Hi, we need a robotic lawn mower for people with gardens of up to about 450 m² who don't want to bury a boundary wire. It finds its way by camera. The vision group supplies a 6 W computer module and three camera modules, whose lenses must sit in one level row, 40.5 mm apart. I want at least 170 mm of cutting width, a cutting height you can set from 25 to 50 mm or better, 0.5 m/s on grass and 40% slopes. The cutter should turn at 3,000 rpm. It runs on a 21.6 V battery, two hours to a charge at 48 W average. The dock exists already: 27 V, 3 A, one spring contact on each side, 206 mm above the ground.

Keep it under 600 mm long, 460 wide and 320 high, because it has to get under benches and through side passages, and under 12 kg so that anyone can carry it. It lives outside: IP56 standing on its wheels, and it has to stand -10 to 50 °C. It must pass EN 50636-2-107, with the blades at rest within 2 s of a stop or of being lifted.

We're planning 60,000 a year. Factory cost has to stay under 250 euros, or we can't sell it at 600. We are a plastics moulder and buy in our metalwork. Our largest press is 1,000 tonnes, and final assembly is by hand with electric screwdrivers, so please don't give the line anything fiddly.

---

**What the lawn and the slope ask for**

- Slope: at the 12 kg limit on 40%, with a tenth of the weight as rolling drag, the push is 118 N × (0.37 + 0.09) = 55 N. On two wheels of 100 mm radius that is 2.7 N m each.
- Energy: 48 W × 2 h = 96 Wh. At 21.6 V that is a 4.5 Ah pack (97 Wh).
- Careless handling: one wheel or caster may carry the whole mower. At the finished 10.6 kg that is 104 N.
- Safety: stopping and lift sensing must work without the software.

**Where the weight and the money go**

| Choice | Taken | Rejected, and why |
|---|---|---|
| Traction | Two driven rear wheels that steer by speed difference, two casters | Four driven wheels: two more geared motors weigh 1.7 kg and the limit leaves 1.4; their wheels and housings also outweigh the casters they replace |
| Drive line | Motor, reducer and wheel on one axis | Belt or right-angle drive: not needed, as the in-line drives give 400 mm over the wheels |
| Cutter | One disc that cuts 190 mm, direct drive | Two small discs: a second 0.78 kg motor to buy, seal and lift |
| Cutting height | Knob and cam | Motor lift: another motor, sensor and driver, against the 250 euros |
| Cameras | One metal bar | Separate seats in the plastic head: the row would follow every warp of the moulding |

**Packing disc, casters and battery into 600 mm**

The disc sits 160 mm ahead of the axle. Its guard has a radius of 104 mm, and a caster sweeps 68 mm about its pivot. The pivot is 177 mm from the spindle, so 177 − 104 − 68 leaves about 5 mm all round.

The drive motors leave 86 mm between their backs. The pack, 72 × 40 × 114 mm, stands on end there with its 72 mm side across. Laid across, its 114 mm would not fit between the motors.

The height cam stands behind the cutter motor. Above the motor's highest position its base would rise from 103 to 145 mm, and with the same spring and stem over it the knob would go from 281 to 323 mm, over the limit.

**Wheels that climb**

A 30 W motor at 3,000 rpm gives 0.095 N m. Through 51:1 at 70% that is 3.4 N m lasting, against 2.7 needed; the peak is 7. Wheel speed is 59 rpm, or 0.6 m/s, at the motor's rated 24 V; the pack's 21.6 V gives about 0.55 m/s.

The shaft runs in two 6001 bearings, 20 mm apart between centres. The tread's middle is 15.5 mm beyond the outer one, which sees 104 × 35.5 / 20 = 185 N, against a static rating of about 2,400 N. Two flats drive an aluminium hub, and the same hub carries the cutting disc, so one casting tool serves three places.

**A cutter that stops and yields**

The 88 W motor gives 88 / 314 = 0.28 N m at 3,000 rpm, with no gears. Five blades at 0.6 m/s advance 2.4 mm per cut. Each swings on a shoulder screw, so it folds back from a stone; at speed it pulls on the screw with 0.0025 kg × 0.077 m × 314² = 19 N.

The guard rides with the motor, so its wall hangs 8 mm under the blades at every height. Grass enters by 17 slots that narrow from 10 to about 6 mm. One tooth may meet the mower's whole rated push, 2 × 3.4 / 0.1 = 68 N, so a gusset ties each to the roof. The peak push is 140 N, if the wheels grip; whether a tooth stands that has to be worked out.

**Forty millimetres in less than one turn**

The motor's cup slides on two steel rods and rests on a cam that rises 40 mm in 288°. Under one turn, the cam moulds without a slide. At the top setting the springs (26 N), the weight (12 N) and the rubber boot (5 N) load the cam with 43 N. It rises 8 mm per radian, and friction of 0.25 at 24 mm radius adds 6 mm: 43 × 14 = 600 N mm, or 0.6 N m at the knob before the friction of its seal and pivot. Ten teeth lock it in steps of 5 mm. The knob is pushed 4.5 mm against 27 to 38 N to free it.

**Feeling obstacles and hands**

- The bumper floats on two springs, 9 N together at rest and 15 N after its 4 mm travel. A magnet and a Hall switch report each side.
- Each caster stem drops 16 mm when the nose is lifted, and a Hall switch sees it.
- The stop button and a removable key act on latches that brake the wheels and cut the cutter's supply, past the controller. Both casters hanging, or a tilt, trips the cutter's latch.

**A dry box inside a wet body**

Tub and lid form a sealed box, closed by 14 screws on a sponge seal; a solid rubber seal would need far more force between the screws. The shell outside need not be tight; it sheds the rain. But eight boards (keypad, lamps, Hall switches) sit outside the box, bare in the model; they need a coating and sealed plugs. The computer's 6 W leaves through a finned heat sink in the tub's floor. With about 0.013 m² in moving air at 15 W/m²K, the sink runs 30 K above the air; still air about doubles that.

**What each piece is made of**

At 60,000 a year moulds pay for themselves. The shell covers at most 2,100 cm²; at 0.4 t/cm² it needs 840 t, so it can be one piece.

| Pieces | Material | Process and what it asks |
|---|---|---|
| Shell, skirt, bumper, lid, console, head, knob, wheel rings and caps | ASA, for sun | Injection moulded; draft, slides for cross holes |
| Tub | PBT-GF30: stiff, takes up little water | Injection moulded; two slides for the drive seats |
| Wheels, caster forks, motor cup, disc | PA6-GF30 | Injection moulded; ribs instead of thick walls |
| Guard, wheel covers; battery cover | PP-GF30; PC-ABS | Injection moulded |
| Caster wheels | PA6 | Moulded halves, welded |
| Treads | TPU | Moulded over the wheels |
| Lenses and windows | PC | Injection moulded |
| Cam on its shaft | Acetal on aluminium 6061 | Moulded over sawn hexagon bar |
| Hubs, drive housings, heat sink | Aluminium A380 | Die cast; fits, the reducer's seat and the hubs' threads are machined |
| Drive shafts | Stainless 303 | Turned, milled, ground at the bearings |
| Caster stems and axles | Stainless 304 | Headed from wire |
| Blades | Stainless 420 | Stamped, hardened, ground |
| Camera bar; charging strips | Aluminium 5052; phosphor bronze | Stamped in progressive dies |
| Flat seals; boot; keys | Foam; EPDM; silicone | Die-cut; moulded |
| Springs | Stainless 304 | Coiled |
| Circuit boards | FR4 | Reflow soldered |

Bought: the metalwork above, motors with reducers, bearings, lip seals, O-rings, battery, vision and satellite modules, sockets, magnets and screws. Most screws are thread-forming, in two diameters.

**Leads, line and service**

Body and chassis are joined by three sealed plugs, so the body is wired on the bench. The cutter's lead has an arch that rolls with the 40 mm stroke.

1. Fit heat sink, computer and main board into the tub, then drives and casters.
2. Add rods, cam, boot, motor cup and guard.
3. Plug in the lid's leads and screw it down.
4. Connect the finished body and screw it on from below; fit tail cap and knob.
5. Fit wheels, disc, battery and key.

A blade changes with one screw, the battery with four. The hub cap pulls off to reach the wheel's screws.

**Does it meet the brief?**

- Area: 0.55 × 0.19 × 7,200 = 750 m² gross per charge, so 450 m² allows 40% for turns and overlap. To be tested.
- Cutting width 190 mm, height 20 to 60 mm: met.
- Cutter at 3,000 rpm: missed under full load. The motor is rated for it at 24 V, and the pack's 21.6 V gives about 3,000 × 21.6 / 24 = 2,700. It must be wound to hold 3,000 at the pack's lowest voltage, with a lower brake resistor to match, or the blades take longer to stop. It then draws more current, so speed, stopping time and the driver's heat have to be tested with that winding.
- Speed 0.5 m/s: about 0.55 at 21.6 V, but missed under full load toward the end of a charge, when 18 V gives 0.46. Reducers of about 45:1 would give 0.52 there and still 3.0 N m; to be tested.
- Slope: torque met (2.4 N m at 10.6 kg, 3.4 available); grip on wet grass to be tested.
- Two hours at 48 W: 97 / 48 = 2.0 h with a new pack and no reserve. To be tested; heavy grass or an aged pack will shorten it. The pack needs 3 Ah cells of the same size, for 6 Ah, 130 Wh and 2.7 h; it will cost more and fall under stricter transport rules.
- Size 525 × 413 × 281 mm, 10.6 kg: met.
- Lens row at 40.5 mm, dock contacts centred 206 mm above the ground: met.
- No boundary wire: cameras and computer are fitted; finding the way has to be tested with the vision group's software.
- IP56: missed until the boards outside the box are coated and their plugs sealed; then to be tested.
- Heat and cold, -10 to 50 °C: missed on a hot, still day, when the computer's sink would reach about 110 °C. It must grow, and the vision group must name the module's limit; then to be tested.
- Blades at rest in 2 s: missed when the tail is lifted. Otherwise estimated 1.3 s, or 1.8 s when one caster alone hangs; to be worked out from the disc's inertia and the brake resistor, and tested, as is the rest of EN 50636-2-107.
- Volume and press: tooling suits 60,000 a year, and the shell fits the press.
- Hand assembly, nothing fiddly: missed in part. Bench-built groups and three body plugs serve it, but six spring clips, six M2 camera screws and the lid's leads remain fiddly. The cameras must arrive screwed to their bar, at a higher price; the clips need a magazine tool, and lid and body a stand each while they are plugged in.
- Cost: not costed; parts and labour must be priced before moulds are ordered. The hand-set height, two drives, shared hub and moulded body serve it.

Trade-offs, and points still open:

- At the lowest setting the guard hangs 12 mm over the ground and will touch bumps; it can ride up off its cam.
- The software cannot read the cutting height.
- One caster hangs on any uneven lawn, so the controller waits 0.5 s before it stops the cutter for that alone. A lifted front corner must stop it without the software too: a timer circuit has to cut the cutter's supply after 0.5 s at the latest.
- A lifted tail stops the cutter only once the mower tilts more than on a 40% slope. By then the guard's rear edge has risen about 80 mm, so the rear needs a lift sensor too. That hands and feet cannot reach the blades before it acts has to be tested.
- Some bosses in shell and console have sharp roots; they must get the others' 1 mm radius, and need a drop test.

Not yet in the model that follows:

- Holding up its release: the caster timer, the rear lift sensor, the cutter's winding and brake resistor, the drives' ratio, the heat sink, the boards' coating and sealed plugs, the radii at the bosses' roots, and the larger cells.
- Wanted before the line starts: cameras on their bar, clip tool, and stands for lid and body.

design.py (build123d, millimetres) builds the pieces and their assembly, and ends with product, the parts list, where each made piece names the folder of its shop programs. Its other words: bodies: what moves as one, the first standing still; joins: how the copies of a body hold; joints: a tree, each at 0 in the pose drawn; stops: copies that meet at the end of a range; couples: gears, screws, belts and cables; followers: pushed along until they touch; rolls: how it runs on the floor; springs: their two ends; cables: drawn only; order: each copy with the way it comes from, and how far; show: about six seconds of the product at work; along: threaded on before the wire is fixed; slings: cloth or cord fast to two bodies; yearly: how many are made in a year; spec: the ratings, loads, sizes and flows of such a product; drives: what moves each axis; tools: tool points with their payload. Part 1 of 4:

FILE: design.py
"""Robotic lawn mower: two driven rear wheels, two casters, one five-blade disc set by a knob, three cameras.

The origin is on the ground under the middle of the rear axle; +x is the robot's left, the nose points to -y.
The large body pieces share this origin. Outlines are corners (x, y, radius), most of them given for the +x half.
"""

import functools
import math

from build123d import *


# ---- Moulding
WALL = 2.5
STOUT = 3.0  # wall of lid, skirt and guard
HEAVY = 3.5  # wall of shell, tub and loaded pieces
RIB = 1.8
DRAFT = 1.0
BIG, SMALL = 3.5, 2.9  # thread-forming screws, ISO 7049 ST3.5 and ST2.9
LENGTH = {BIG: 13, SMALL: 9.5}
PILOT = {BIG: 2.8, SMALL: 2.3}
CLEAR = {BIG: 4.2, SMALL: 3.6}
BOSS = {BIG: 7.2, SMALL: 6.0}
BOARD = 1.6
GATE_STUB = 0.5
SHUT_OFF = 4  # lean of edges along which the mould's halves shut on each other
ROOT = 1.0  # radius at the foot of bosses, and in the corners of small pieces; between walls it is half the wall

# ---- Skin. Each row: y and z of the middle band, x of its crease, and x, y, z where the shoulder ends under the rim
SKIN = [(-406, 122, 80, 92, -406, 108), (-404, 140, 80, 98, -403, 113), (-397, 157, 80, 111, -398, 115), (-382, 173, 79, 130, -387, 114),
        (-360, 186, 78, 156, -372, 112), (-332, 200, 78, 184, -347, 111), (-298, 213, 79, 192, -302, 114), (-260, 225, 81, 196, -254, 124),
        (-220, 236, 82, 201, -205, 136), (-188, 243, 81, 201, -165, 141), (-162, 248, 79, 181, -141, 144), (-136, 252, 77, 151, -125, 155),
        (-110, 254, 75, 117, -107, 168), (-72, 255, 72, 99, -69, 177), (-20, 254, 68, 90, -20, 181), (40, 249, 62, 77, 40, 187),
        (85, 242, 56, 64, 85, 193), (122, 234, 51, 54, 122, 197)]
CROWN = 650  # radius across the middle band
SEAM = [(-450, 118.5), (-325, 120, 150), (-190, 148, 100), (-146, 151, 30), (-108, 178, 40), (-14, 190, 6), (-9, 212, 6), (79, 226, 4), (90, 211, 6), (160, 211)]  # y, z of the shell's rim
NOSE_STEP = [(180, 100), (180, 115), (90, 127), (78, 135)]  # x, z
NOSE_RAMP = [(-450, 140), (-345, 140), (-315, 110)]  # y, z; the step runs out behind the skirt's ledge
TAIL = [(300, -500), (300, 40), (0, 117, 260)]  # at TAIL_Z; the shell's rear face leans in from here
TAIL_Z, TAIL_LEAN = 211, 32
PLAN = [(100, -400, 90), (186.5, -347, 62), (204, -155, 45), (112, -104, 40), (95, -40), (95, 0)]  # of the skirt, at PLAN_Z
PLAN_Z, SKIRT_LEAN, BELT_Z, HEM_Z, SKIRT_END = 120, 3, 78, 61, -58
LEDGE = 30
SKIRT_SCREWS = [(29.2, -381), (150, -343), (180, -245), (164, -152)]
BUMPER_EDGE = [(230, 83), (96, 83, 14), (74, 104, 12)]  # x, z of the band's lower edge
BUMPER_END = [(-460, 60), (-376, 60), (-319, 94, 25), (-313, 150), (-460, 150)]  # y, z
BUMPER_GAP, BUMPER_SEAT, BUMPER_OUT, BUMPER_TRAVEL = 4, 9, 7, 4
BUMPER_POST, BUMPER_PIN, BUMPER_SWITCH, BUMPER_SWITCH_D = (96, 102), (160, 102), (68, 113), 8  # x, z
BUMPER_BAY_Y, BUMPER_SPRING_Y, BUMPER_PIN_Y, BUMPER_MAGNET_Y, BUMPER_SWITCH_Y = -384, -400, -345, -398.5, -388
COMB_ARCH = [(112, 52), (80, 88, 14)]  # x, z
COMB_FINS, COMB_PITCH = 9, 19.5
GRIP_Y = -373  # hand hold under the nose
COMB_FIN = [(-404, 140), (-404, 77), (-386, 60, 3), (-374, 60, 3), (-372, 140)]  # y, z; it runs up inside the nose as a rib
CORNER_RIBS = [(110, -387), (135, -372), (160, -355)]
BAR_RECESS = [(-310, 150), (-306, 107, 6), (-203, 124, 8), (-188, 160)]  # y, z
BAR_AT, BAR_TILT, BAR_L, BAR_H, BAR_DEEP, BAR_SEAT, BAR_SCREWS = (-254, 122), 9, 98, 11, 10, 3, 60
LAMP = [(122, -329), (139, -312, 18), (146, -255, 300), (149, -190, 10), (120, -177), (114, -255, 400)]
LENS = [(125, -307, 1.5), (133, -303, 3), (138, -250, 300), (141, -197, 6), (126, -189, 1.5), (121, -255, 400)]
LAMP_GATE, LENS_GATE = (148.2, -197), (140.2, -201)  # on flats that leave room for the gates' stubs
INLAY = 2.4  # depth of the panel and the lamps in the shell
LAMP_BOARD_AT = (112, -240, 178)

# ---- Console
PANEL = [(62, -365, 18), (59, -200, 900), (55, -35, 24)]
PANEL_HOLE = [(50, -164, 6), (50, -52, 12)]  # in the shell
SPINE = [(46, -258), (43, -146, 10), (30, -119, 6)]
SPINE_TOP = [(-262, 256.8), (-174, 267.5), (-110, 267.5)]  # y, z
SPINE_FACET = ((25, -258, 257.3), (23, -174, 267.5), (46, -258, 247))
SPINE_SCREWS = [(33, -240), (33, -182)]
PLINTH, CONSOLE_SCREW_L = 8, 19
# With 0.3 mm against them, the stop's Hall switches (on above 63 mT, off under 30) see 80 and 27 mT, the bumper's (30 and 20) 85 and 15 mT.
# Those of casters and key (9.5 and 3) see 100 mT or more; a caster's lets go after 8 to 14 mm of its drop.
MAGNET, LONG_MAGNET, KEY_MAGNET = (4, 2), (6, 3), (8, 3)
PANEL_SCREW, PANEL_SEAT_Z, RAIN_AT, RAIN_D = (38, -44.5), 244, (-22, -45), 8
STOP = [(13, -167, 3), (31, -142, 3), (21, -125, 3)]
STOP_Y, STOP_TOP, STOP_FLOOR, STOP_TRAVEL, STOP_MAGNET_X, STOP_TIP = -143, 271, 256, 3.5, 15, 248.4
WELL, WELL_Z, WELL_FLOOR, SPOUT_D, SPOUT_Z = (42, 14), 243.7, 1.5, 16.6, 235  # under the stop button
GAUGE = [(20, -224, 1), (13, -178, 1)]
CHEVRON, LED_PITCH = [(0, -2.6), (3.6, 0.6), (3.6, 2.6), (0, -0.4), (-3.6, 2.6), (-3.6, 0.6)], 5.8
KEY = [(23, -255, 2), (23, -234, 3), (18, -228, 3)]
KEY_Y, KEY_FLOOR = -242, 247
KEY_BOARD_Z, KEY_HOLD, KEY_DRAIN = 240, (12, -250), (0, -252)
KEYS = [(40, -103), (40, -73)]
KEY_D, KEY_SHOULDER, KEYPAD_Z, SWITCH_TOP = 11, 8, 239, 5.1
KEYPAD = [(47, -156, 4), (47, -57, 4)]
KEYPAD_SCREWS = [(40, -125), (26, -62)]
SMALL_BOARD, SMALL_BOARD_HOLES = (40, 14), 32  # lamp and Hall boards

# ---- Camera head
FACE_Y, HEAD_FRONT, HEAD_BACK = -336, -319, -259
HEAD_LEVELS = [(236, 45.5), (242, 55.3), (262, 55.7), (271, 45.5)]  # z, half width
LENS_Z, LENS_PITCH, LENS_D = 253, 40.5, 15
FACE = [(44, 237.5, 5), (53, 246, 6), (53, 260, 6), (45, 268.5, 5)]  # x, z
FACE_GATE = (20, 239.6)  # x, z
HEAD_SCREW = (34, -268)
HEAD_BASE_SCREW, HEAD_GROMMET = (22, -307), (0, -290)
LAP, LAP_L, SEALANT = 1.2, 3, 0.1  # tray, lid and bezel overlap, and are bonded
LENS_RING, LENS_COLLAR = (13, 1.5), 15.6
NECK = [(43, -331, 2), (48, -314, 4), (49, -259, 2)]
TOES = [(22, -346), (23, -358, 1), (44, -358, 2), (48.5, -342, 2), (44, -320)]
TOE_SLOPE = [(-365, 193), (-320, 218)]  # y, z
TOE_FACET = ((40, -358, 197), (44, -322, 217), (48, -346, 197))
TOE_SCREW, FOOT_SCREW = (34, -348), (38, -272)
HEADLAMP = (38, 10, 222.5, -323)  # width, height, z, y
INDICATOR = [(14, -299, 2), (19, -292, 2), (19, -269, 2)]

# ---- Chassis
TROUGH = [(82, -345, 28), (82, 34, 14), (48, 80, 14)]
RIM_Z, WING_Z, FLOOR_Z, SUMP_Z, SUMP_Y = 140, 137, 100, 59, -46
SEAL_W, SEAL_T, GROOVE = 4.8, 4.5, 5.2
WING = [(96, -326, 10), (134, -326, 14), (158, -280, 20), (164, -188, 14), (112, -145, 10), (80, -145)]
TOWERS = [(144, -272, 162), (148, -190, 176)]  # x, y, z of the shell's seats
LID_SCREWS = [(40, -355), (92, -274), (92, -218), (92, -150), (92, -88), (86.5, 45), (40, 90)]
LID_PEGS, PEG = [(0, -355.5), (0, 91)], (5, 18)  # across, long
DOME = [(81, -344, 27), (81, -90, 100), (75, -8, 60), (54, 79, 10)]
DOME_TOP = [(-370, 152), (-150, 214, 20), (-8, 214, 20), (100, 231)]  # y, z
TAIL_SCREW, TAIL_SHELF_Z = (24, 91), 216
TAIL_CAP_SCREW = (30, 178)  # x, z
VENT = [(-30, 131, 5), (14, 131, 5), (14, 167, 6), (-30, 167, 8)]  # y, z
VENT_X, VENT_COLLAR, VENT_ROOT = 104, 2.4, 0.8
LABEL = [(22, 141), (62, 141), (62, 192, 2), (22, 186, 2)]  # y, z of the field for the rating label
RAIL_Y, RAIL_Z, RAIL_L, RAIL_H, RAIL_OUT, RAIL_PEGS = 34, 206, 68, 12, 13, 36
STRIP_L, STRIP_W, STRIP_T, STRIP_LEG = 60, 6, 0.6, 19
BATTERY, BATTERY_Y = (72, 40, 114), 10
HATCH_SCREWS = [(44, -24), (44, 44)]
MAIN_BOARD = [(29, -34, 3), (29, -58, 3), (74, -58, 8), (74, 58, 8)]  # the notch bares the computer's sockets
MAIN_AT, MAIN_SCREWS = (0, -276, 122), [(62, -50), (62, 50)]
SINK_Y, SINK, SINK_SCREW = -304, (100, 60), 43
GROMMET_AT = (50, -236)
LEAD, LANE = 3, 2.3  # a thin lead, and its hole's offset in a three-way grommet
BULKHEADS = {"left harness": (1, -184, 175), "right harness": (-1, -184, 175), "head harness": (-1, -246, 163)}  # side, y, z
BULKHEAD_D, BULKHEAD_FLAT, BULKHEAD_IN, BULKHEAD_OUT = 16, 7.4, 16, 36
FOAM, FOAM_GAP = 3, 2  # closed-cell gaskets, squeezed by a third

# ---- Wheels and drives
WHEEL_R, TREAD_R, RIM_R, WHEEL_X, WHEEL_W = 100, 88, 84, 145, 51
LUGS, LUG_PHASE, WHEEL_PHASE = 15, 9.5, 2
RING_R, TAB_R, DISH_R, CAP_R, DISH_Z = 76, 66, 53, 39.5, 40
HUB_D, HUB_PILOT, HUB_PCD, HUB_L, SHAFT_END, SHAFT_FLAT = 40, 18, 29, 15, 10, 4
DRIVE_X = 93  # face of the drive's seat on the tub
DRIVE_SCREWS = (28, 22)
MOTOR_D, MOTOR_L, REDUCER_L, REDUCER_PCD, RATIO = 48, 44, 36, 41, 51
BEARING = (12, 28, 8)  # 6001
BEARING_AT, WAVE_WASHER = (38, 58), 1.5  # from the drive's seat
DRIVE_RING, DRIVE_GROOVE = (52, 2), (52.4, 57.8, 1.5)
GLAND_AT = -17.5  # the lead leaves the motor's back, so that it follows it through the tub's wall
CASTER_X, CASTER_Y, TRAIL, CASTER_R, CASTER_W, CASTER_DROP = 108, -300, 28, 40, 44, 16
STEM_D, AXLE_D, CROWN_Z, SOCKET_Z, STEM_TOP = 8, 6, 79, 93, 156.5

# ---- Cutter and height knob
CUT_Y, CUT_Z, STROKE = -160, 40, 40
BLADES, BLADE_R, BLADE_L, BLADE_W, BLADE_T, BLADE_REACH = 5, 70, 35, 18, 0.6, 24.5
DISC_R, DISC_SEAT, GUARD_R, CUP_Z, CUP_R, ARM_Z = 80, 54, 104, 65.5, 34, 153
GUARD_DROP, GUARD_SLOTS, GUARD_SLOT, GUARD_PITCH = 8, 17, (10, 20), 8  # under the blades; the comb in front
GUARD_SLOT_TAPER, GUARD_SLOT_END, GUARD_GUSSET = 6, 2.5, (20, 2.2)  # degrees a side; radius; reach and thickness
INSERT_D, INSERT_L = 5.6, 8
CUTTER_MOTOR, CUTTER_SPIGOT, CUTTER_PCD = (59, 56), (57, 2.6), 50
COLLAR_R, COLLAR_TOP = 46, 112
ROD_AT, ROD_D, ROD_L, ROD_PLAY, SLEEVE = (48, -118), 8, 110, 0.25, (128, 168)
ROD_WASHER_Z, ROD_WASHER = 198, (8.4, 24, 2)
KNOB_Y, KNOB_TURN, KNOB_PUSH, LOCK_TEETH = -80, 288, 4.5, 10
CAM_R, CAM_Z, NOSE_Z, NOSE_R, CAM_HUB_TOP = 24, 103, 148, 4, 160
HEX, HEX_Z, STEM_HUB_Z = 8, (130, 259), 232
KNOB_D, KNOB_Z, KNOB_STEM_D, KNOB_RIBS = 41, (266, 281), 31, 24


# ---- Shapes that the pieces are built from
ALONG_X = Plane.YZ  # sketches in y, z; heights are x
ALONG_Y = Plane.XZ  # sketches in x, z; heights are -y


def tan(degrees):
    return math.tan(math.radians(degrees))


def polar(radius, degrees):
    return radius * math.cos(math.radians(degrees)), radius * math.sin(math.radians(degrees))


def circle_of(radius, count, first=0):
    return [polar(radius, first + 360 * k / count) for k in range(count)]


def both(half):
    """A half outline or a list of places, and its mirror image in x."""
    return [*half, *((-p[0], *p[1:]) for p in reversed(half) if p[0])]


def oblong(width, height, radius=0, at=(0, 0)):
    return [(at[0] + i * width / 2, at[1] + j * height / 2, radius) for i, j in ((1, -1), (1, 1), (-1, 1), (-1, -1))]


def outline(corners, z=0, grow=0):
    """The closed wire through corners (x, y, radius), moved outward by grow."""
    points = [Vector(c[0], c[1], z) for c in corners]
    hand = math.copysign(1, sum(a.cross(b).Z for a, b in zip(points, points[1:] + points[:1])))
    stops = []
    for k, p in enumerate(points):
        a, b = (p - points[k - 1]).normalized(), (points[(k + 1) % len(points)] - p).normalized()
        turn = math.atan2(a.cross(b).Z, a.dot(b))
        p += Vector(a.Y + b.Y, -a.X - b.X) * (hand * grow / (1 + a.dot(b)))
        if len(corners[k]) > 2 and corners[k][2]:
            r = max(corners[k][2] + grow * hand * math.copysign(1, turn), 0.3)
            leg = r * abs(math.tan(turn / 2))
            stops.append((p - a * leg, p + (b - a).normalized() * (r / math.cos(turn / 2) - r), p + b * leg))
        else:
            stops.append((p,))
    edges = []
    for here, there in zip(stops, stops[1:] + stops[:1]):
        edges += [Edge.make_three_point_arc(*here)] if len(here) > 1 else []
        edges.append(Edge.make_line(here[-1], there[0]))
    return Wire(edges)


def stack(*levels, at=Plane.XY):
    """A ruled solid through levels (corners, z, grow)."""
    return at * Solid.make_loft([outline(*level) for level in levels], ruled=True)


def prism(corners, z0, z1, grow=0, draft=DRAFT, at=Plane.XY):
    """An outline at z0, drawn to z1 with its sides leaning in by draft."""
    if not draft:
        return at * Solid.extrude(Face(outline(corners, z0, grow)), (0, 0, z1 - z0))
    return stack((corners, z0, grow), (corners, z1, grow - abs(z1 - z0) * tan(draft)), at=at)


def across(profile, grow=0, reach=320):
    """A side view (y, z), drawn right across the product."""
    return prism(profile, -reach, reach, grow, 0, ALONG_X)


def under(line, grow=0):
    """All that lies below a line (y, z) of the side view."""
    return across([*line, (line[-1][0], -100), (line[0][0], -100)], grow)


def turned(profile, xy=(0, 0), at=Plane.XY):
    """A section (r, z, corner radius) revolved about the upright through xy."""
    return at * (Pos(*xy) * Solid.revolve(Plane.XZ * Face(outline(profile)), 360, Axis.Z))


def post(d, z0, z1, xy=(0, 0), draft=0, at=Plane.XY):
    """A round pin or hole of diameter d at z1, widening toward z0 by draft."""
    return turned([(0, z0), (d / 2 + abs(z1 - z0) * tan(draft), z0), (d / 2, z1), (0, z1)], xy, at)


def boss(size, root, tip, xy, at=Plane.XY):
    return post(BOSS[size], root, tip, xy, 0.6, at)


def bore(d, mouth, floor, xy=(0, 0), at=Plane.XY):
    """A cored hole of diameter d at its mouth, with the least draft that frees the pin."""
    return post(d - 2 * abs(mouth - floor) * tan(0.55), mouth + math.copysign(0.5, mouth - floor), floor, xy, 0.55, at)


def pilot(size, mouth, floor, xy, at=Plane.XY):
    """The hole that a thread-forming screw bites into."""
    deepest = 3 * LENGTH[size] - 12
    return bore(PILOT[size] + 0.06, mouth, min(max(floor, mouth - deepest), mouth + deepest), xy, at)


def footed(d, root, tip, xy=(0, 0), draft=0.6, radius=ROOT, at=Plane.XY):
    """A post of diameter d at its tip, which rises with a radius from the flat face at root."""
    r, sunk_to = d / 2 + abs(tip - root) * tan(draft), root - math.copysign(0.5, tip - root)
    return turned([(0, sunk_to), (r + radius + 0.1, sunk_to), (r + radius + 0.1, root), (r, root, radius), (d / 2, tip), (0, tip)], xy, at)


def rib(a, b, root, tip, thick=RIB, at=Plane.XY):
    """A drafted rib from a to b, as thick as given at half its height."""
    way = (Vector(*b) - Vector(*a)).normalized()
    side = Vector(-way.Y, way.X) * thick / 2
    corners = [(p.X, p.Y) for p in (Vector(*a) - side, Vector(*b) - side, Vector(*b) + side, Vector(*a) + side)]
    return prism(corners, root, tip, abs(tip - root) * tan(0.6) / 2, 0.6, at)


def ring(inside, outside, z0, z1):
    return turned([(inside / 2, z0), (outside / 2, z0), (outside / 2, z1), (inside / 2, z1)])


def sector(r0, r1, a0, a1):
    return [polar(r0, a0), polar(r1, a0), polar(r1, a1), polar(r0, a1)]


def hexagon(flats):
    return circle_of(flats / math.sqrt(3), 6)


def flatted(d, flat, z0, z1):
    """A round section with two flats, which lie at x = flat and -flat."""
    return common(post(d, z0, z1), prism(oblong(2 * flat, 2 * d), min(z0, z1) - 1, max(z0, z1) + 1, draft=0))


def facet(points, depth):
    """All that lies over the plane through three points, lowered by depth."""
    a, b, c = (Vector(*p) for p in points)
    normal = (c - a).cross(b - a).normalized()
    return Plane(a - normal * depth, z_dir=normal) * Solid.make_box(400, 400, 60, Plane((-200, -200, 0)))


def other_side(*shapes):
    return [shape.mirror(Plane.YZ) for shape in shapes]


def paired(*shapes):
    return [*shapes, *other_side(*shapes)]


def common(first, *others):
    """What all the solids share."""
    for other in others:
        first = Compound((first & other).solids())
    return first


def cut(*shapes):
    add([solid for shape in shapes for solid in shape.solids()], mode=Mode.SUBTRACT)


def join(*shapes):
    add([solid for shape in shapes for solid in shape.solids()])


def corners_of(shape, hollow=True):
    """The edges at which two faces meet at a sharp angle: a shape's inside corners, or else its outside ones."""
    first, found = {}, []
    for face in shape.faces():
        for edge in face.edges():
            if edge in first:
                here, there = face.normal_at(edge @ 0.5), first[edge].normal_at(edge @ 0.5)
                if here.get_angle(there) > 50 and (here.cross(there).dot(edge % 0.5) < 0) == hollow:
                    found.append(edge)
            first[edge] = face
    return found


def at_height(edges, low, high=None):
    """Those edges whose middle lies at one height, or between two."""
    return [edge for edge in edges if low - 0.01 < (edge @ 0.5).Z < (high or low) + 0.01]


def rounded(shape, radius, low=-1000, high=1000):
    """A solid with its outside edges between two heights rounded. Cut from a piece, it leaves round inside corners."""
    solid = shape.solid()
    return solid.fillet(radius, at_height(corners_of(solid, hollow=False), low, high))


def between(line, at):
    """The second value of a line of points where the first is as given."""
    a, b = next((a, b) for a, b in zip(line, line[1:]) if at <= b[0] or b is line[-1])
    return a[1] + (b[1] - a[1]) * (at - a[0]) / (b[0] - a[0])


# ---- The skin that shell, panel and lamps are cut from
def blend(rows, steps=2):
    """Rows on the cubic B-spline that the given ones control."""
    out = []
    for k in range(len(rows) - 1):
        b, c = rows[k], rows[k + 1]
        a = rows[k - 1] if k else [2 * p - q for p, q in zip(b, c)]
        d = rows[k + 2] if k + 2 < len(rows) else [2 * q - p for p, q in zip(b, c)]
        for t in (i / steps for i in range(steps)):
            weights = ((1 - t) ** 3, 3 * t**3 - 6 * t * t + 4, -3 * t**3 + 3 * t * t + 3 * t + 1, t**3)
            out.append([sum(w * v for w, v in zip(weights, values)) / 6 for values in zip(a, b, c, d)])
    return [*out, list(rows[-1])]


ROWS = blend(SKIN)


def band_z(x, y):
    return between(ROWS, y) - x * x / (2 * CROWN)


def normals(grid):
    last, wide = len(grid) - 1, len(grid[0]) - 1
    return [[(row[min(j + 1, wide)] - row[max(j - 1, 0)]).cross(grid[min(i + 1, last)][j] - grid[max(i - 1, 0)][j]).normalized()
             for j in range(wide + 1)] for i, row in enumerate(grid)]


def band_grid(half_width=None):
    return [[Vector(x := (half_width or row[2]) * j / 3, row[0], row[1] - x * x / (2 * CROWN)) for j in range(-3, 4)] for row in ROWS]


def shoulder_grid():
    """From the crease, each shoulder falls gently at first and rolls down to the rim."""
    grid = []
    for k, (y, z, crease, *end) in enumerate(ROWS):
        top, end = Vector(crease, y, z - crease**2 / (2 * CROWN)), Vector(*end)
        before, after = ROWS[max(k - 1, 0)], ROWS[min(k + 1, len(ROWS) - 1)]
        outward = Vector(after[4] - before[4], before[3] - after[3]).normalized()
        run, fall = Vector(end.X - top.X, end.Y - top.Y), top.Z - end.Z
        poles = (top, top + run * 0.5 - Vector(0, 0, 0.35 * fall), end + Vector(0, 0, 0.42 * fall) - outward * min(0.045 * fall, 0.1 * run.length), end)
        grid.append([poles[0] * (1 - t) ** 3 + poles[1] * 3 * t * (1 - t) ** 2 + poles[2] * 3 * t * t * (1 - t) + poles[3] * t**3 for t in (j / 8 for j in range(9))])
    return grid


def lofted(sections, depth):
    """Sections, each a list of curves from -x to +x, closed underneath and lofted from nose to tail."""
    wires = []
    for k, curves in enumerate(sections):
        if k in (0, len(sections) - 1):
            curves = [[Vector(p.X, ROWS[k][0] + depth, p.Z) for p in curve] for curve in curves]
        first, last = curves[0][0], curves[-1][-1]
        foot = [last, Vector(last.X, last.Y, 90 - depth), Vector(first.X, first.Y, 90 - depth), first]
        wires.append(Wire([Edge.make_spline(c, parameters=list(range(len(c)))) for c in curves] + [Edge.make_line(a, b) for a, b in zip(foot, foot[1:])]))
    return Solid.make_loft(wires)


@functools.cache
def hull(depth):
    """The whole skin as a solid, so far under its surface."""
    band, side = band_grid(), shoulder_grid()
    sections = []
    for top, up, flank, out in zip(band, normals(band), side, normals(side)):
        crease = top[-1] - (up[-1] + out[0]) * (depth / (1 + up[-1].dot(out[0])))
        middle = [Vector(p.X * crease.X / top[-1].X, p.Y, top[3].Z - (p.X * crease.X / top[-1].X) ** 2 / (2 * CROWN)) - Vector(0, n.Y, n.Z) * depth for p, n in zip(top, up)]
        left = [crease, *(p - n * depth for p, n in zip(flank[1:], out[1:]))]
        right = [Vector(-p.X, p.Y, p.Z) for p in reversed(left)]
        sections.append([right, [right[-1], *middle[1:-1], crease], left])
    return lofted(sections, depth)


@functools.cache
def deck(depth):
    """The middle band alone as a solid, so far under its surface."""
    band = band_grid(72)
    return lofted([[[p - n * depth for p, n in zip(top, up)]] for top, up in zip(band, normals(band))], depth)


def top_of(shape, x, y):
    return max(point.Z for point, _ in shape.find_intersection_points(Axis((x, y, 0), (0, 0, 1))))


def skin_z(x, y):
    return top_of(hull(0), x, y)


@functools.cache
def below_seam(drop=0):
    """All that lies under the shell's rim, lowered by drop."""
    return under(SEAM, -drop) + common(prism(both(NOSE_STEP), 440, 310, -drop - 0.4, -0.6, ALONG_Y), under(NOSE_RAMP, -drop))


def tail_limit(depth=0):
    return prism(both(TAIL), TAIL_Z - 20, 275, 20 * tan(TAIL_LEAN) - depth / math.cos(math.radians(TAIL_LEAN)), TAIL_LEAN) + prism(oblong(600, 800, 0, (0, -200)), 60, TAIL_Z - 20, draft=0)


def skirt_body(depth, z0=40, z1=200):
    """The skirt's leaning outline as a solid, so far under its surface."""
    return prism(both(PLAN), z0, z1, (PLAN_Z - z0) * tan(SKIRT_LEAN) - depth, SKIRT_LEAN)


def on_wall(a, b, y, z, z0, lean, depth=0):
    """The plane on the +x wall that runs from a to b at height z0 and leans in: z points out of it, y up it."""
    along = Vector(b[0] - a[0], b[1] - a[1]).normalized()
    out = Vector(along.Y, -along.X)
    normal = (out + Vector(0, 0, tan(lean))).normalized()
    point = Vector(a[0], a[1], z) + along * ((y - a[1]) / along.Y) - out * ((z - z0) * tan(lean) + depth)
    return Plane(point, x_dir=along, z_dir=normal)


def opposite(plane):
    """The same seat on the -x side, for a piece that is symmetric."""
    flip = lambda v: Vector(-v.X, v.Y, v.Z)
    return Plane(flip(plane.origin), x_dir=-flip(plane.x_dir), z_dir=flip(plane.z_dir))


BAR_SEAT_PLANE = on_wall(PLAN[1], PLAN[2], *BAR_AT, PLAN_Z, SKIRT_LEAN, BAR_SEAT)
BAR_PLANE = Plane(BAR_SEAT_PLANE.location * Rot(0, 0, BAR_TILT))
RAIL_PLANE = Plane(on_wall(DOME[2], DOME[3], RAIL_Y, RAIL_Z, RIM_Z, DRAFT).location * Rot(0, 0, 8))
BULKHEAD_SEATS = {name: (plane if s > 0 else opposite(plane)).location for name, (s, y, z) in BULKHEADS.items() for plane in [on_wall(DOME[0], DOME[1], y, z, RIM_Z, DRAFT)]}


# ---- Body
def seat_z(x, y):
    """Flat seat of a screw that goes up through the shell's sunk floor."""
    return math.floor(band_z(x, y - 4) - INLAY - HEAVY - 1.5)


def skirt_seat_z(x, y):
    """Flat top of the skirt's pad under a boss of the shell."""
    return math.ceil(NOSE_STEP[-1][1] if abs(x) < NOSE_STEP[-1][0] else between(SEAM, y + 6)) + 1


def small_board_holes(x, y, along_y=False):
    return [(x, y + s * SMALL_BOARD_HOLES / 2) if along_y else (x + s * SMALL_BOARD_HOLES / 2, y) for s in (-1, 1)]


def inlay(corners, grow, body, depth):
    """The layer above a body's surface at that depth, inside an outline."""
    return prism(corners, 140, 270, grow, 0) - body(depth)


def sunk(corners, body, floor, depth):
    """The pad that the shell's inside gains under an inlay."""
    return prism(corners, 140, 270, floor + 0.5, -0.6) - body(depth)


CONSOLE_SCREWS = both([*SPINE_SCREWS, FOOT_SCREW])
HEAD_WAY, DECK_WAY, SPINE_WAY = oblong(30, 22, 6, (0, -290)), oblong(30, 40, 6, (0, -298)), (-16, -205)  # cable ways under head and spine
TOE_SEAT_Z = math.ceil(band_z(*TOE_SCREW)) + 5


def make_top_shell():
    lamp_bosses = small_board_holes(*LAMP_BOARD_AT[:2], along_y=True)
    posts = [(BIG, x, y, skirt_seat_z(x, y)) for x, y in SKIRT_SCREWS] + [(BIG, *p) for p in TOWERS] + [(BIG, *TAIL_SCREW, TAIL_SHELF_Z)]
    posts += [(SMALL, x, y, LAMP_BOARD_AT[2] + BOARD) for x, y in lamp_bosses]
    with BuildPart() as shell:
        join(common(hull(0), tail_limit()) - below_seam())
        room = common(hull(HEAVY), tail_limit(HEAVY)).solid()
        room = room.fillet(HEAVY / 2, at_height(room.edges(), 200, 260))  # inside the two creases and the tail's corners
        cut(room.cut(sunk(both(PANEL), deck, 1.5, INLAY + HEAVY), *paired(sunk(LAMP, hull, 1.5, INLAY + 2.3))))
        # Bosses for the skirt, the chassis and the lamp boards
        stubs = [common(boss(size, skin_z(x, y) + 6, z, (x, y)), hull(HEAVY / 2), tail_limit(HEAVY / 2)) for size, x, y, z in posts]
        join(*paired(*stubs))
        cut(*paired(*(pilot(size, z, min(skin_z(x, y) - 4.5, top_of(tail_limit(HEAVY), x, y)), (x, y)) for size, x, y, z in posts)))
        # Seats of the console's screws
        join(*(post(9, band_z(x, y + 4) - 1, seat_z(x, y), (x, y), 2) for x, y in CONSOLE_SCREWS))
        join(*(boss(BIG, band_z(x, y + 4), TOE_SEAT_Z - CONSOLE_SCREW_L - 1, (x, y)) for x, y in both([TOE_SCREW])))
        join(*(post(11.5, band_z(*xy) - 1, PANEL_SEAT_Z - STOUT, xy, DRAFT) for xy in both([PANEL_SCREW])))
        cut(inlay(both(PANEL), 0.3, deck, INLAY), *paired(inlay(LAMP, 0.2, hull, INLAY)))
        cut(prism(both(PANEL_HOLE), 225, 260, draft=0), prism(DECK_WAY, 190, 230, draft=0), post(14, 225, 250, SPINE_WAY), *paired(prism(LENS, 150, 240, -1.2, 0)))
        cut(*(post(CLEAR[BIG], 190, 260, xy) for xy in CONSOLE_SCREWS), *(post(PILOT[BIG], 160, 200, xy) for xy in both([TOE_SCREW])))
        cut(post(4, 215, 235, KEY_DRAIN), post(RAIN_D + 1, 240, 260, RAIN_AT))
        for xy in both([PANEL_SCREW]):
            cut(post(BOSS[SMALL] + 1, 260, PANEL_SEAT_Z, xy, DRAFT), post(CLEAR[SMALL], 235, 250, xy))
    return shell.part


def gate_flat(gate):
    return prism(oblong(4, 120, 0, (gate[0] + 2, gate[1])), 150, 240, draft=0)


def make_lamp_surround_left():
    with BuildPart() as surround:
        join(common(inlay(LAMP, 0, hull, INLAY - 0.1), hull(-0.3)))
        cut(prism(LENS, 150, 240, 0.15, 0), gate_flat(LAMP_GATE))
    return surround.part


def make_lamp_surround_right():
    with BuildPart() as surround:
        join(*other_side(make_lamp_surround_left()))
    return surround.part


def make_lamp_lens_left():
    with BuildPart() as lens:
        join(common(inlay(LENS, 0, hull, INLAY - 0.1), hull(0)))
        cut(gate_flat(LENS_GATE))
    return lens.part


def make_lamp_lens_right():
    with BuildPart() as lens:
        join(*other_side(make_lamp_lens_left()))
    return lens.part


def bumper_zone(grow, draft=0):
    """The reach of the bumper band, seen from the front and from the side."""
    front = prism(both([(230, 170), *BUMPER_EDGE]), 300, 430, grow + 105 * tan(draft), draft, ALONG_Y)
    return common(front, across(BUMPER_END, grow))


KEEPER_Y = BUMPER_BAY_Y + STOUT + 0.1


def bumper_recess(wall=0):
    """The skirt steps back behind the bumper, and has a flat bay for each spring."""
    x, z = BUMPER_POST
    bay = prism(oblong(18, 40, 2, (x, BUMPER_BAY_Y - 20)), z - 30, z + 40, wall - 0.24, -0.6)
    return bumper_zone(1.5 + wall) - skirt_body(BUMPER_SEAT + wall).cut(*paired(bay))


def bar_zone(grow):
    return common(across(BAR_RECESS, grow), prism(oblong(100, 300, 0, (210, -250)), 60, 200, draft=0))


def comb_arch():
    return prism(both(COMB_ARCH), 430, 365, 0, 0, ALONG_Y)


def skirt_end():
    return prism(oblong(400, 100, 0, (0, SKIRT_END + 50)), 40, 210)


def skirt_room(wall):
    """The inside of the skirt, which steps in behind the bumper and the yellow bars."""
    levels = [(40, 105, 0.6), (105, 105, 0), (200, 105, -SKIRT_LEAN)]
    body = stack(*((both(PLAN), z, (PLAN_Z - knee) * tan(SKIRT_LEAN) - wall - 0.3 + abs(z - knee) * tan(lean)) for z, knee, lean in levels))
    room = common(body, below_seam(wall + 0.3))
    return room.cut(bumper_recess(wall), *paired(bar_zone(wall) - skirt_body(BAR_SEAT + wall)))


def skirt_pins():
    """Holes across the pull, for the bumper's posts, pins and switches and for the screws of the bars."""
    bars = [post(4.4, p.X - 5, 260, (p.Y, p.Z), at=ALONG_X) for p in (BAR_PLANE.from_local_coords((s * BAR_SCREWS / 2, 0, -STOUT / 2)) for s in (-1, 1))]
    hole = BOSS[SMALL] + 0.8
    front = [post(hole, -KEEPER_Y - 1, 460, BUMPER_POST, at=ALONG_Y), post(BUMPER_SWITCH_D + 0.1, -BUMPER_SWITCH_Y - 1, 460, BUMPER_SWITCH, at=ALONG_Y),
             prism(oblong(hole + 3, hole, 3, BUMPER_PIN), -BUMPER_PIN_Y, 460, 0, 0, ALONG_Y)]
    return paired(*front), bars


def make_skirt():
    belt = (PLAN_Z - BELT_Z) * tan(SKIRT_LEAN)
    with BuildPart() as skirt:
        join(stack((both(PLAN), HEM_Z, belt - 2.4), (both(PLAN), BELT_Z, belt), (both(PLAN), 200, (PLAN_Z - 200) * tan(SKIRT_LEAN))))
        add(below_seam(0.3), mode=Mode.INTERSECT)
        cut(bumper_recess(), *paired(bar_zone(0) - skirt_body(BAR_SEAT)))
        fillet([edge for edge in corners_of(skirt.part) if (edge @ 0.5).Y < BAR_RECESS[0][0] and skirt_body(LEDGE).distance_to(edge @ 0.5) > 1], STOUT / 2)  # behind the bumper
        fillet([edge for edge in corners_of(skirt.part) if BAR_RECESS[0][0] < (edge @ 0.5).Y < BAR_RECESS[-1][0]], ROOT / 2)  # what the yellow bars leave room for
        # Inside, each run of corners between wall, steps and ledge is rounded
        room, opening = skirt_room(STOUT).solid(), prism(both(PLAN[:4] + [(60, -112)]), 100, 210, -LEDGE, 0)
        runs = [edge for edge in at_height(corners_of(room, hollow=False), HEM_Z, between(SEAM, SKIRT_END)) if edge.length > 25 and not opening.is_inside(edge @ 0.5)]
        cut(room.fillet(STOUT / 2, runs), opening)
        cut(prism(oblong(174, 200, 0, (0, -60)), 40, 210, draft=0), skirt_end(), comb_arch())
        reach = common(across(COMB_FIN), skirt_room(1.3) + common(comb_arch(), skirt_body(0.1)))
        for k in range(COMB_FINS):
            x = (k - (COMB_FINS - 1) / 2) * COMB_PITCH
            join(common(reach, rib((x, -420), (x, -365), 136, 55, 2.4)))
        join(rib((-2 * COMB_PITCH, GRIP_Y), (2 * COMB_PITCH, GRIP_Y), NOSE_STEP[-1][1] - 2, COMB_ARCH[1][1], 3))
        # Inside the nose, fins and hand hold have a radius at their roots
        last = (COMB_FINS - 1) / 2 * COMB_PITCH
        roots = [edge for edge in corners_of(skirt.part) if (edge @ 0.5).Y < GRIP_Y and abs((edge @ 0.5).X) < last + 2]
        fillet([edge for edge in roots if (edge @ 0.5).Z > (COMB_ARCH[1][1] + 1 if abs((edge @ 0.5).X) < last else BUMPER_EDGE[2][1])], ROOT)
        for x, y in CORNER_RIBS:
            root = outline(both(PLAN), BELT_Z, belt).distance_to_with_closest_points((x, y, BELT_Z))[1]
            out = (root - Vector(x, y, BELT_Z)).normalized()
            join(*paired(rib(tuple(root - out * 3)[:2], tuple(root + out * 1.2)[:2], BELT_Z, HEM_Z - 1, 2.4)))
        for x, y in both(SKIRT_SCREWS):
            top = skirt_seat_z(x, y)
            join(post(12.5, top - 9, top, (x, y), 2) - below_seam(2))
            cut(post(8, top - 15, top - HEAVY, (x, y), 2), post(CLEAR[BIG], top - 5, top + 1, (x, y)))
        front, side = skirt_pins()
        cut(*front, *paired(*side))
    return skirt.part


def bumper_body(depth):
    """The bumper follows the skirt's outline, and stands out in front of it."""
    return Pos(0, -BUMPER_OUT) * skirt_body(depth)


def make_bumper():
    """Floats on two sprung posts. A push of 12 N on the middle, or half that on a corner, brings a magnet up to its switch."""
    nose, top = BUMPER_OUT - PLAN[0][1], NOSE_STEP[-1][1] - BUMPER_GAP
    with BuildPart() as bumper:
        join(common(bumper_body(-0.8) - bumper_body(3), Pos(0, 0.5 - BUMPER_TRAVEL) * bumper_zone(0, 0.6), below_seam(BUMPER_GAP)))
        # The middle is bevelled back toward its lower edge, and chamfered along the top
        wide = both([(104, 60), (102, 84), (74, 122)])
        cut(stack((both([(93, 60), (93, 83), (72, 103)]), nose - 0.6), (wide, nose + 1.6), (wide, nose + 7), at=ALONG_Y))
        cut(across([(-nose - 2, top - 5), (2.5 - nose, top + 1), (-nose - 2, top + 1)]))
        # The posts take spring and keeper, the cups round them are the stops, the pins steady the ends
        (x, z), keeper, stop = BUMPER_POST, -KEEPER_Y, BUMPER_TRAVEL - BUMPER_BAY_Y
        cup = post(14.2, nose, stop, (x, z), 0.6, ALONG_Y) - post(10.8, stop - 1, nose, (x, z), 0.6, ALONG_Y)
        seat = [rib((x - u, z - v), (x + u, z + v), nose, -BUMPER_SPRING_Y, at=ALONG_Y) for u, v in ((6, 0), (0, 6))]
        stubs = [boss(SMALL, nose, keeper, (x, z), ALONG_Y), cup, *seat, boss(SMALL, nose, -BUMPER_PIN_Y, BUMPER_PIN, ALONG_Y), post(7, nose, -BUMPER_MAGNET_Y, BUMPER_SWITCH, DRAFT, ALONG_Y)]
        join(*paired(*(common(stub, bumper_body(2)) for stub in stubs)))
        cut(*paired(pilot(SMALL, keeper, nose, (x, z), ALONG_Y), pilot(SMALL, -BUMPER_PIN_Y, nose, BUMPER_PIN, ALONG_Y),
                    post(MAGNET[0] + 0.15, -BUMPER_MAGNET_Y - 1, MAGNET[1] - BUMPER_MAGNET_Y, BUMPER_SWITCH, at=ALONG_Y), bore(3, -BUMPER_MAGNET_Y, nose - 2.5, BUMPER_SWITCH, ALONG_Y)))
    return bumper.part


def make_side_bar():
    shape = oblong(BAR_L, BAR_H, 4)
    with BuildPart() as bar:
        join(stack((shape, 0), (shape, BAR_DEEP - 3, -0.3), (shape, BAR_DEEP, -2.6)))
        cut(stack((shape, -1, -1.8), (shape, BAR_DEEP - 3.8, -2.1), (shape, BAR_DEEP - 1.8, -3.7)))
        for s in (-1, 1):
            join(boss(SMALL, BAR_DEEP - 1, 0, (s * BAR_SCREWS / 2, 0)), rib((s * BAR_SCREWS / 2, -4), (s * BAR_SCREWS / 2, 4), BAR_DEEP - 2.5, 0, 3))
            cut(pilot(SMALL, 0, BAR_DEEP - 1.6, (s * BAR_SCREWS / 2, 0)))
        cut(*(prism(oblong(1, 4.6, 0, (BAR_L / 2 - 5 - 2.2 * k, 0)), BAR_DEEP + 1, BAR_DEEP - 0.4, draft=0) for k in range(5)))  # the ribbed rear end
    return bar.part


# ---- Console
WELL_PLAN, DRIP_D = oblong(*WELL, 6.5, (0, STOP_Y)), KNOB_STEM_D + 6.6


def make_console_panel():
    knob = (0, KNOB_Y)
    knob_z = band_z(*knob)
    with BuildPart() as panel:
        join(common(inlay(both(PANEL), 0, deck, INLAY - 0.04), deck(0)))
        # The fluted plinth along head and spine
        runs = [((NECK[1][0] + 2.2, -322), (NECK[2][0] + 2.6, -260), 2), ((SPINE[0][0] + 1.5, -258), (SPINE[1][0] + 1.7, -150), 1.2)]
        for a, b, flare in runs:
            count = round((b[1] - a[1]) / 4.5)
            teeth = [(a[0] + (b[0] - a[0]) * t + out, a[1] + (b[1] - a[1]) * t) for k in range(count) for t, out in ((k / count, flare), ((k + 0.5) / count, flare - 0.8))]
            strip = prism([(a[0] - 1, a[1]), *teeth, (b[0] + flare, b[1]), (b[0] - 1, b[1])], band_z(*a) - 4, band_z(*b) + PLINTH + 2, 0.2, 0.6)
            join(*paired(common(strip, deck(-PLINTH)) - deck(1)))
        join(turned([(15, knob_z - 1.5), (22.5, knob_z - 1.5), (22.5, knob_z - 0.2), (21, knob_z + 1), (15, knob_z + 1)], knob))
        cut(slab(230, 270, PANEL[-1][1] - GATE_STUB, 0))  # the rear edge stands back for the gate's stub
        cut(prism(oblong(1, 3.6, 0, (0, KNOB_Y - 19.8)), knob_z + 2, knob_z + 0.6, draft=0))  # the dial is read against this tick
        # Bosses of the keypad board, of the panel's own rear screws and of the key's Hall board
        for xy, seat in [*((xy, KEYPAD_Z + BOARD) for xy in both(KEYPAD_SCREWS)), *((xy, PANEL_SEAT_Z) for xy in both([PANEL_SCREW]))]:
            join(boss(SMALL, band_z(*xy) - 1.3, seat, xy))
            cut(pilot(SMALL, seat, band_z(*xy) - 1.5, xy))
        join(*(post(KEY_D + 5, band_z(*xy) - 1.3, KEYPAD_Z + BOARD + KEY_SHOULDER, xy) for xy in both(KEYS)))
        for xy in small_board_holes(0, KEY_Y):
            join(boss(SMALL, band_z(*xy) - 3, KEY_BOARD_Z, xy) - deck(1))
            cut(pilot(SMALL, KEY_BOARD_Z, band_z(*xy) - 0.6, xy))
        # A tube leads the rain at the knob through the keypad board, and a collar keeps it out of the opening for the stop's well
        join(post(DRIP_D, knob_z - 1.5, SPOUT_Z + 1, knob, 1.5), prism(WELL_PLAN, 245, STOP_FLOOR - WALL - 0.3, 4.6) - deck(1))
        cut(post(DRIP_D - 3.2, 262, SPOUT_Z, knob, 1.5), *(post(KEY_D + 0.6, 245, 260, xy) for xy in both(KEYS)))
        cut(prism(WELL_PLAN, 240, 256, 3, 0), prism(DECK_WAY, 195, 225, draft=0), post(14, 225, 250, SPINE_WAY))
        cut(*(post(CLEAR[BIG], 170, 260, xy) for xy in CONSOLE_SCREWS + both([TOE_SCREW])), post(4, 215, 235, KEY_DRAIN), post(RAIN_D + 0.2, 240, 260, RAIN_AT))
    return panel.part


def spine_body(depth):
    """The faceted spine as a solid, so far under its surface."""
    return common(prism(both(SPINE), 215, 275, 0.6 - depth, 2), under([(-300, between(SPINE_TOP, -300)), *SPINE_TOP[1:]], -depth)).cut(*paired(facet(SPINE_FACET, depth)))


GAUGE_BOARD_AT, HOLD_Z = (0, -201, 250), KEY_FLOOR - 3


def spine_layer(corners, top, bottom, grow=0):
    """The layer between two depths under the spine's sloping top, inside an outline."""
    line = [(y, between(SPINE_TOP[:2], y)) for y in (-300, -100)]
    return common(prism(corners, 235, 280, grow, 0), under(line, -top)) - under(line, -bottom)


def stop_bevel(grow=0):
    """The funnel round the stop button."""
    top = SPINE_TOP[-1][1]
    return stack((both(STOP), top - 3 - grow, 0.3 + grow / 2), (both(STOP), top + 1, 4.8 + 1.5 * grow))


def make_spine():
    with BuildPart() as spine:
        join(spine_body(0))
        pockets = [prism(both(STOP), 270, STOP_FLOOR - WALL, 2.4), prism(oblong(48, 8, 0, (0, SPINE[-1][1] - 2)), 270, STOP_FLOOR - WALL), stop_bevel(1.8)]
        pockets.append(prism(both([(KEY[0][0], SPINE[0][1] - WALL), *KEY[1:]]), 270, KEY_FLOOR - 2, 2.5))
        room = rounded(spine_body(WALL), WALL / 2, 220).cut(*pockets)
        room = rounded(rounded(room, ROOT, STOP_FLOOR - WALL, STOP_FLOOR - WALL), ROOT, KEY_FLOOR - 2, KEY_FLOOR - 2)
        cut(room - spine_layer(both(GAUGE), 0, 3.6, 1.5))
        for xy in both(SPINE_SCREWS):
            join(common(boss(BIG, 270, 220, xy), spine_body(1.2)))
            cut(pilot(BIG, band_z(*xy) - 1.5, top_of(spine_body(WALL + 0.3), *xy), xy))
        for xy in small_board_holes(*GAUGE_BOARD_AT[:2], along_y=True):
            top = between(SPINE_TOP, xy[1])
            join(boss(SMALL, top - 2.6, GAUGE_BOARD_AT[2] + BOARD, xy))
            cut(pilot(SMALL, GAUGE_BOARD_AT[2] + BOARD, top - 2.7, xy))
        for xy in both([KEY_HOLD]):  # magnets under the floor hold the key with 2.4 N
            join(post(MAGNET[0] + 2.6, KEY_FLOOR - 1, HOLD_Z, xy))
            cut(post(MAGNET[0] + 0.15, HOLD_Z - 1, HOLD_Z + MAGNET[1], xy))
        cut(deck(-0.04), post(3, KEY_FLOOR - 3, KEY_FLOOR + 1, KEY_DRAIN))
        cut(rounded(prism(both(STOP), 272, STOP_FLOOR, 0.7), ROOT, high=STOP_FLOOR), stop_bevel())
        cut(rounded(prism(both(KEY), 272, KEY_FLOOR, 0.9), ROOT, high=KEY_FLOOR), spine_layer(both(GAUGE), -3, 1.6, 0.15))
        cut(prism(oblong(9, 22, 2, GAUGE_BOARD_AT[:2]), 255, 270, draft=0), spine_layer(both(GAUGE), -3, 0.4, 3.4) - prism(both(GAUGE), 235, 280, 2.4, 0))
        # The button's magnets move in a closed well over their switches. Rain leaves it by a spout that passes through the keypad board
        under_well, middle = WELL_Z - WELL_FLOOR, (0, STOP_Y)
        join(prism(WELL_PLAN, STOP_FLOOR - 1, under_well, 2), post(SPOUT_D, WELL_Z - 1, SPOUT_Z, middle, DRAFT))
        fillet([edge for edge in at_height(corners_of(spine.part), STOP_FLOOR - WALL) if abs((edge @ 0.5).Y - STOP_Y) < WELL[1]], ROOT)
        cut(rounded(prism(WELL_PLAN, STOP_FLOOR + 1, WELL_Z, 0.2), ROOT, high=WELL_Z), post(SPOUT_D - 3.4, SPOUT_Z - 1, under_well, middle, DRAFT))
        cut(post(7.7, SPOUT_Z, WELL_Z + 1, middle), prism(oblong(12.6, 3.2, 1, middle), SPOUT_Z, WELL_Z + 1, draft=0))
    return spine.part


def make_gauge_window():
    with BuildPart() as window:
        join(spine_layer(both(GAUGE), -0.2, 1.5))
        # The charge is read by four chevrons, one over each lamp
        cut(*(spine_layer([(x, GAUGE_BOARD_AT[1] + (k - 1.5) * LED_PITCH + y) for x, y in CHEVRON], -2, 0.2) for k in range(4)))
        cut(slab(250, 270, y1=GAUGE[0][1] + GATE_STUB - 0.1))  # the front edge stands back for the gate's stub
    return window.part

def make_stop_button():
    hem = STOP_FLOOR + STOP_TRAVEL
    with BuildPart() as button:
        join(stack((both(STOP), hem, -0.6), (both(STOP), hem + ROOT, 0.1), (both(STOP), STOP_TOP - 2, -0.1), (both(STOP), STOP_TOP, -2)))  # the hem clears its pocket's radius
        cut(stack((both(STOP), hem - 1, -1.8), (both(STOP), STOP_TOP - 3, -2.1), (both(STOP), STOP_TOP - 2, -3.1)))
        # The middle post takes the spring and the keeper's screw, the outer ones the magnets
        join(post(2 * BIG, STOP_TOP - 1, WELL_Z - WELL_FLOOR, (0, STOP_Y), 0.5))
        cut(pilot(BIG, WELL_Z - WELL_FLOOR, STOP_TOP - 3, (0, STOP_Y)))
        for x in (-STOP_MAGNET_X, STOP_MAGNET_X):
            join(post(8.6, STOP_TOP - 1, STOP_TIP, (x, STOP_Y), 0.5))
            cut(post(LONG_MAGNET[0] + 0.15, STOP_TIP - 1, STOP_TIP + LONG_MAGNET[1], (x, STOP_Y)), bore(5.2, STOP_TIP + LONG_MAGNET[1], STOP_TOP - 2, (x, STOP_Y)))
    return button.part


def make_safety_key():
    line = [(-300, between(SPINE_TOP[:2], -300)), (-200, between(SPINE_TOP, -200))]
    with BuildPart() as key:
        join(common(stack((both(KEY), KEY_FLOOR, -0.7), (both(KEY), KEY_FLOOR + ROOT), (both(KEY), 270, -0.4)), under(line, 1.5)))  # the hem clears its pocket's radius
        cut(rounded(common(prism(both([(x, y, 3.5) for x, y, _ in KEY]), KEY_FLOOR - 1, 270, -2), under(line, -0.5)), ROOT, KEY_FLOOR))
        # The large magnet works the Hall switch, the small ones hold the key in
        for (d, high), xy in [(KEY_MAGNET, (0, KEY_Y)), *((MAGNET, xy) for xy in both([KEY_HOLD]))]:
            join(common(post(d + 2.8, 268, KEY_FLOOR, xy, 0.6), under(line, 0.5)))
            cut(post(d + 0.15, KEY_FLOOR - 1, KEY_FLOOR + high, xy, DRAFT), post(d - 1.2, KEY_FLOOR + 1, between(SPINE_TOP, xy[1]) - 1.2, xy, DRAFT))
    return key.part


def make_key_button():
    """A silicone key: its skirt stands on the keypad board, round the switch."""
    r = KEY_D / 2
    with BuildPart() as key:
        join(turned([(6.2, 0), (7.2, 0), (7.1, KEY_SHOULDER), (r, KEY_SHOULDER), (r, 13.8, 0.8), (0, 14.4), (0, SWITCH_TOP + 0.3), (1.8, SWITCH_TOP + 0.3), (2, 11), (3.8, 11), (4, 7), (6.1, 7)]))
    return key.part


# ---- Camera head
def head_plan(half, rear=0):
    return both([(half, HEAD_FRONT - 10), (half - 1, HEAD_BACK - 5 - rear), (half - 6, HEAD_BACK - rear)])


def head_body(depth):
    """Tray and lid of the head as one solid that runs out at the front, so far under their surface."""
    (z0, w0), (z1, w1), (z2, w2), (z3, w3) = HEAD_LEVELS
    levels = [(z0 + depth, w0 - depth * 0.3, 0.3), (z1 + depth * 0.55, w1 - depth, 0.2), (z2, w2 - depth, -0.3), (z3 - depth, w3 - depth * 0.4, 1)]
    return stack(*((head_plan(half, rear + depth), z) for z, half, rear in levels))


def slab(z0, z1, y0=-460, y1=200):
    return prism(oblong(640, y1 - y0, 0, (0, (y0 + y1) / 2)), z0, z1, draft=0)


HEAD_FLOOR, HEAD_SEAM, HEAD_TOP = HEAD_LEVELS[0][0], HEAD_LEVELS[2][0], HEAD_LEVELS[3][0]
HEAD_SCREW_Z = HEAD_TOP - 4.5
BAR_T, CAMERA_SCREW, BEZEL_SCREW = 1.5, 5.5, (20, 257)


HEAD_SECTION = both([(half, z, 2) for z, half in HEAD_LEVELS])


def seam_plan(depth):
    """The head's outline at the seam of tray and lid, so far under the surface."""
    return head_plan(HEAD_LEVELS[2][1] - depth, depth - 0.3)


def bezel_lap(play=0):
    """The bezel's spigot, and without play the rebate for it in tray and lid."""
    return prism(HEAD_SECTION, 0.5 - HEAD_FRONT, play - HEAD_FRONT - LAP_L, -LAP - SEALANT - play, 0.6, ALONG_Y)


def head_front(z0, z1):
    """All that lies ahead of the open end of tray or lid."""
    return prism(oblong(200, 40, 0, (0, HEAD_FRONT - 20)), z0, z1, 0, -0.6)


def make_head_tray():
    with BuildPart() as tray:
        join(common(head_body(0), slab(HEAD_FLOOR - 1, HEAD_SEAM)))
        cut(rounded(head_body(WALL), WALL / 2, high=HEAD_SEAM - LAP_L), head_front(HEAD_SEAM + 1, HEAD_FLOOR - 1))
        cut(bezel_lap(), prism(seam_plan(LAP), HEAD_SEAM + 1, HEAD_SEAM - LAP_L, draft=0))
        for xy in both([HEAD_SCREW]):
            join(footed(BOSS[SMALL], HEAD_FLOOR + WALL, HEAD_SCREW_Z - 2, xy))
            cut(pilot(SMALL, HEAD_SCREW_Z - 2, HEAD_FLOOR + WALL, xy))
        cut(post(12, 230, 245, HEAD_GROMMET), *(post(CLEAR[SMALL], 230, 245, (x, y)) for x, _ in both([HEAD_BASE_SCREW]) for y in (HEAD_BASE_SCREW[1], HEAD_SCREW[1])))
    return tray.part


def make_head_lid():
    with BuildPart() as lid:
        join(common(head_body(0), slab(HEAD_SEAM, HEAD_TOP + 1)))
        cut(head_body(WALL), head_front(HEAD_SEAM - 1, HEAD_TOP + 1), bezel_lap())
        tongue = prism(seam_plan(LAP + SEALANT), HEAD_SEAM, HEAD_SEAM - LAP_L + SEALANT, draft=0) - prism(seam_plan(WALL), HEAD_SEAM + 1, HEAD_SEAM - 5, draft=0)
        join(common(tongue, slab(HEAD_FLOOR, HEAD_TOP, HEAD_FRONT + LAP_L)))
        for xy in both([HEAD_SCREW]):
            join(post(10, HEAD_TOP - 1, HEAD_SCREW_Z - 2, xy, 1))
            cut(post(6.4, HEAD_TOP + 1, HEAD_SCREW_Z, xy, 2), post(CLEAR[SMALL], 260, 270, xy))
        cut(prism(oblong(52, 10, 1.5, (0, -311)), HEAD_TOP + 1, HEAD_TOP - 0.6, 0.2, 10))
        cut(prism(both(INDICATOR), HEAD_TOP + 1, HEAD_TOP - 0.6, 0.15, 0), *(prism(oblong(2, 3, 0.5, (4 * k, -264.5)), HEAD_TOP + 1, HEAD_TOP - 0.6, draft=0) for k in range(-4, 5)))
    return lid.part


def make_indicator_plate():
    with BuildPart() as plate:
        join(stack((both(INDICATOR), HEAD_TOP - 0.5), (both(INDICATOR), HEAD_TOP + 1, -0.1), (both(INDICATOR), HEAD_TOP + 2.4, -1.4)))
    return plate.part


def lens_places():
    return [(k * LENS_PITCH, LENS_Z) for k in (-1, 0, 1)]


def make_head_bezel():
    front, back = -FACE_Y, -HEAD_FRONT
    with BuildPart() as bezel:
        join(stack((HEAD_SECTION, back + SEALANT), (HEAD_SECTION, back + 1.5), (both(FACE), front), at=ALONG_Y), bezel_lap(SEALANT))
        room = stack((HEAD_SECTION, back - LAP_L, 0.05 - WALL), (HEAD_SECTION, back + 1, -WALL), (both(FACE), front - 3.4, -1.8))
        cut(ALONG_Y * rounded(room, ROOT, front - 3.4))
        cut(prism(both(FACE), front + 1, front - 1.6, -1.5, 0, ALONG_Y), *(post(LENS_D - 1, 325, 340, xz, at=ALONG_Y) for xz in lens_places()))
        # Each collar squeezes an O-ring by a fifth on to the barrel of a lens
        r = LENS_COLLAR / 2
        join(*(turned([(r - 0.02, front - 3), (r + 1.5, front - 3), (r + 1.4, front - 7), (r + 0.5, front - 7), (r + 0.02, front - 6.2)], xz, ALONG_Y) for xz in lens_places()))
        for xz in both([BEZEL_SCREW]):
            join(boss(SMALL, front - 3, -HEAD_FRONT, xz, ALONG_Y))
            cut(pilot(SMALL, -HEAD_FRONT, front - 3.4, xz, ALONG_Y))
    return bezel.part


def make_face_plate():
    front = -FACE_Y
    with BuildPart() as plate:
        join(prism(both(FACE), front - 1.5, front, -1.7, 0, ALONG_Y))
        cut(*(post(LENS_D - 1, front + 0.5, front - 2, xz, 45, ALONG_Y) for xz in lens_places()))
        cut(slab(230, FACE_GATE[1]))  # the lower edge stands back for the gate's stub
    return plate.part


CAMERA_HOLES = [(s * CAMERA_SCREW, s * CAMERA_SCREW * 0.9) for s in (-1, 1)]
BAR_PLATE, BAR_FOOT = (101, 17), (60, 17)


def camera_bar_holes():
    """Diameter, x and z of the holes in the bar's upright plate."""
    holes = [(CLEAR[SMALL], x, z) for x, z in both([BEZEL_SCREW])] + [(5, x, z) for x, z in lens_places()]
    return holes + [(2.4, x + u, z + v) for x, z in lens_places() for u, v in CAMERA_HOLES]


def make_camera_bar():
    """A bent aluminium strip that keeps the three cameras in line."""
    floor, y, (width, toe) = HEAD_FLOOR + WALL, HEAD_FRONT, BAR_FOOT
    section = [(y, floor, 2 * BAR_T), (y + toe, floor), (y + toe, floor + BAR_T), (y + BAR_T, floor + BAR_T, BAR_T), (y + BAR_T, LENS_Z), (y, LENS_Z)]
    with BuildPart() as bar:
        join(prism(section, -width / 2, width / 2, 0, 0, ALONG_X), prism(oblong(*BAR_PLATE, 0, (0, LENS_Z)), -y, -y - BAR_T, 0, 0, ALONG_Y))
        cut(*(post(d, 310, 325, (x, z), at=ALONG_Y) for d, x, z in camera_bar_holes()), *(post(CLEAR[SMALL], 235, 242, xy) for xy in both([HEAD_BASE_SCREW])))
    return bar.part
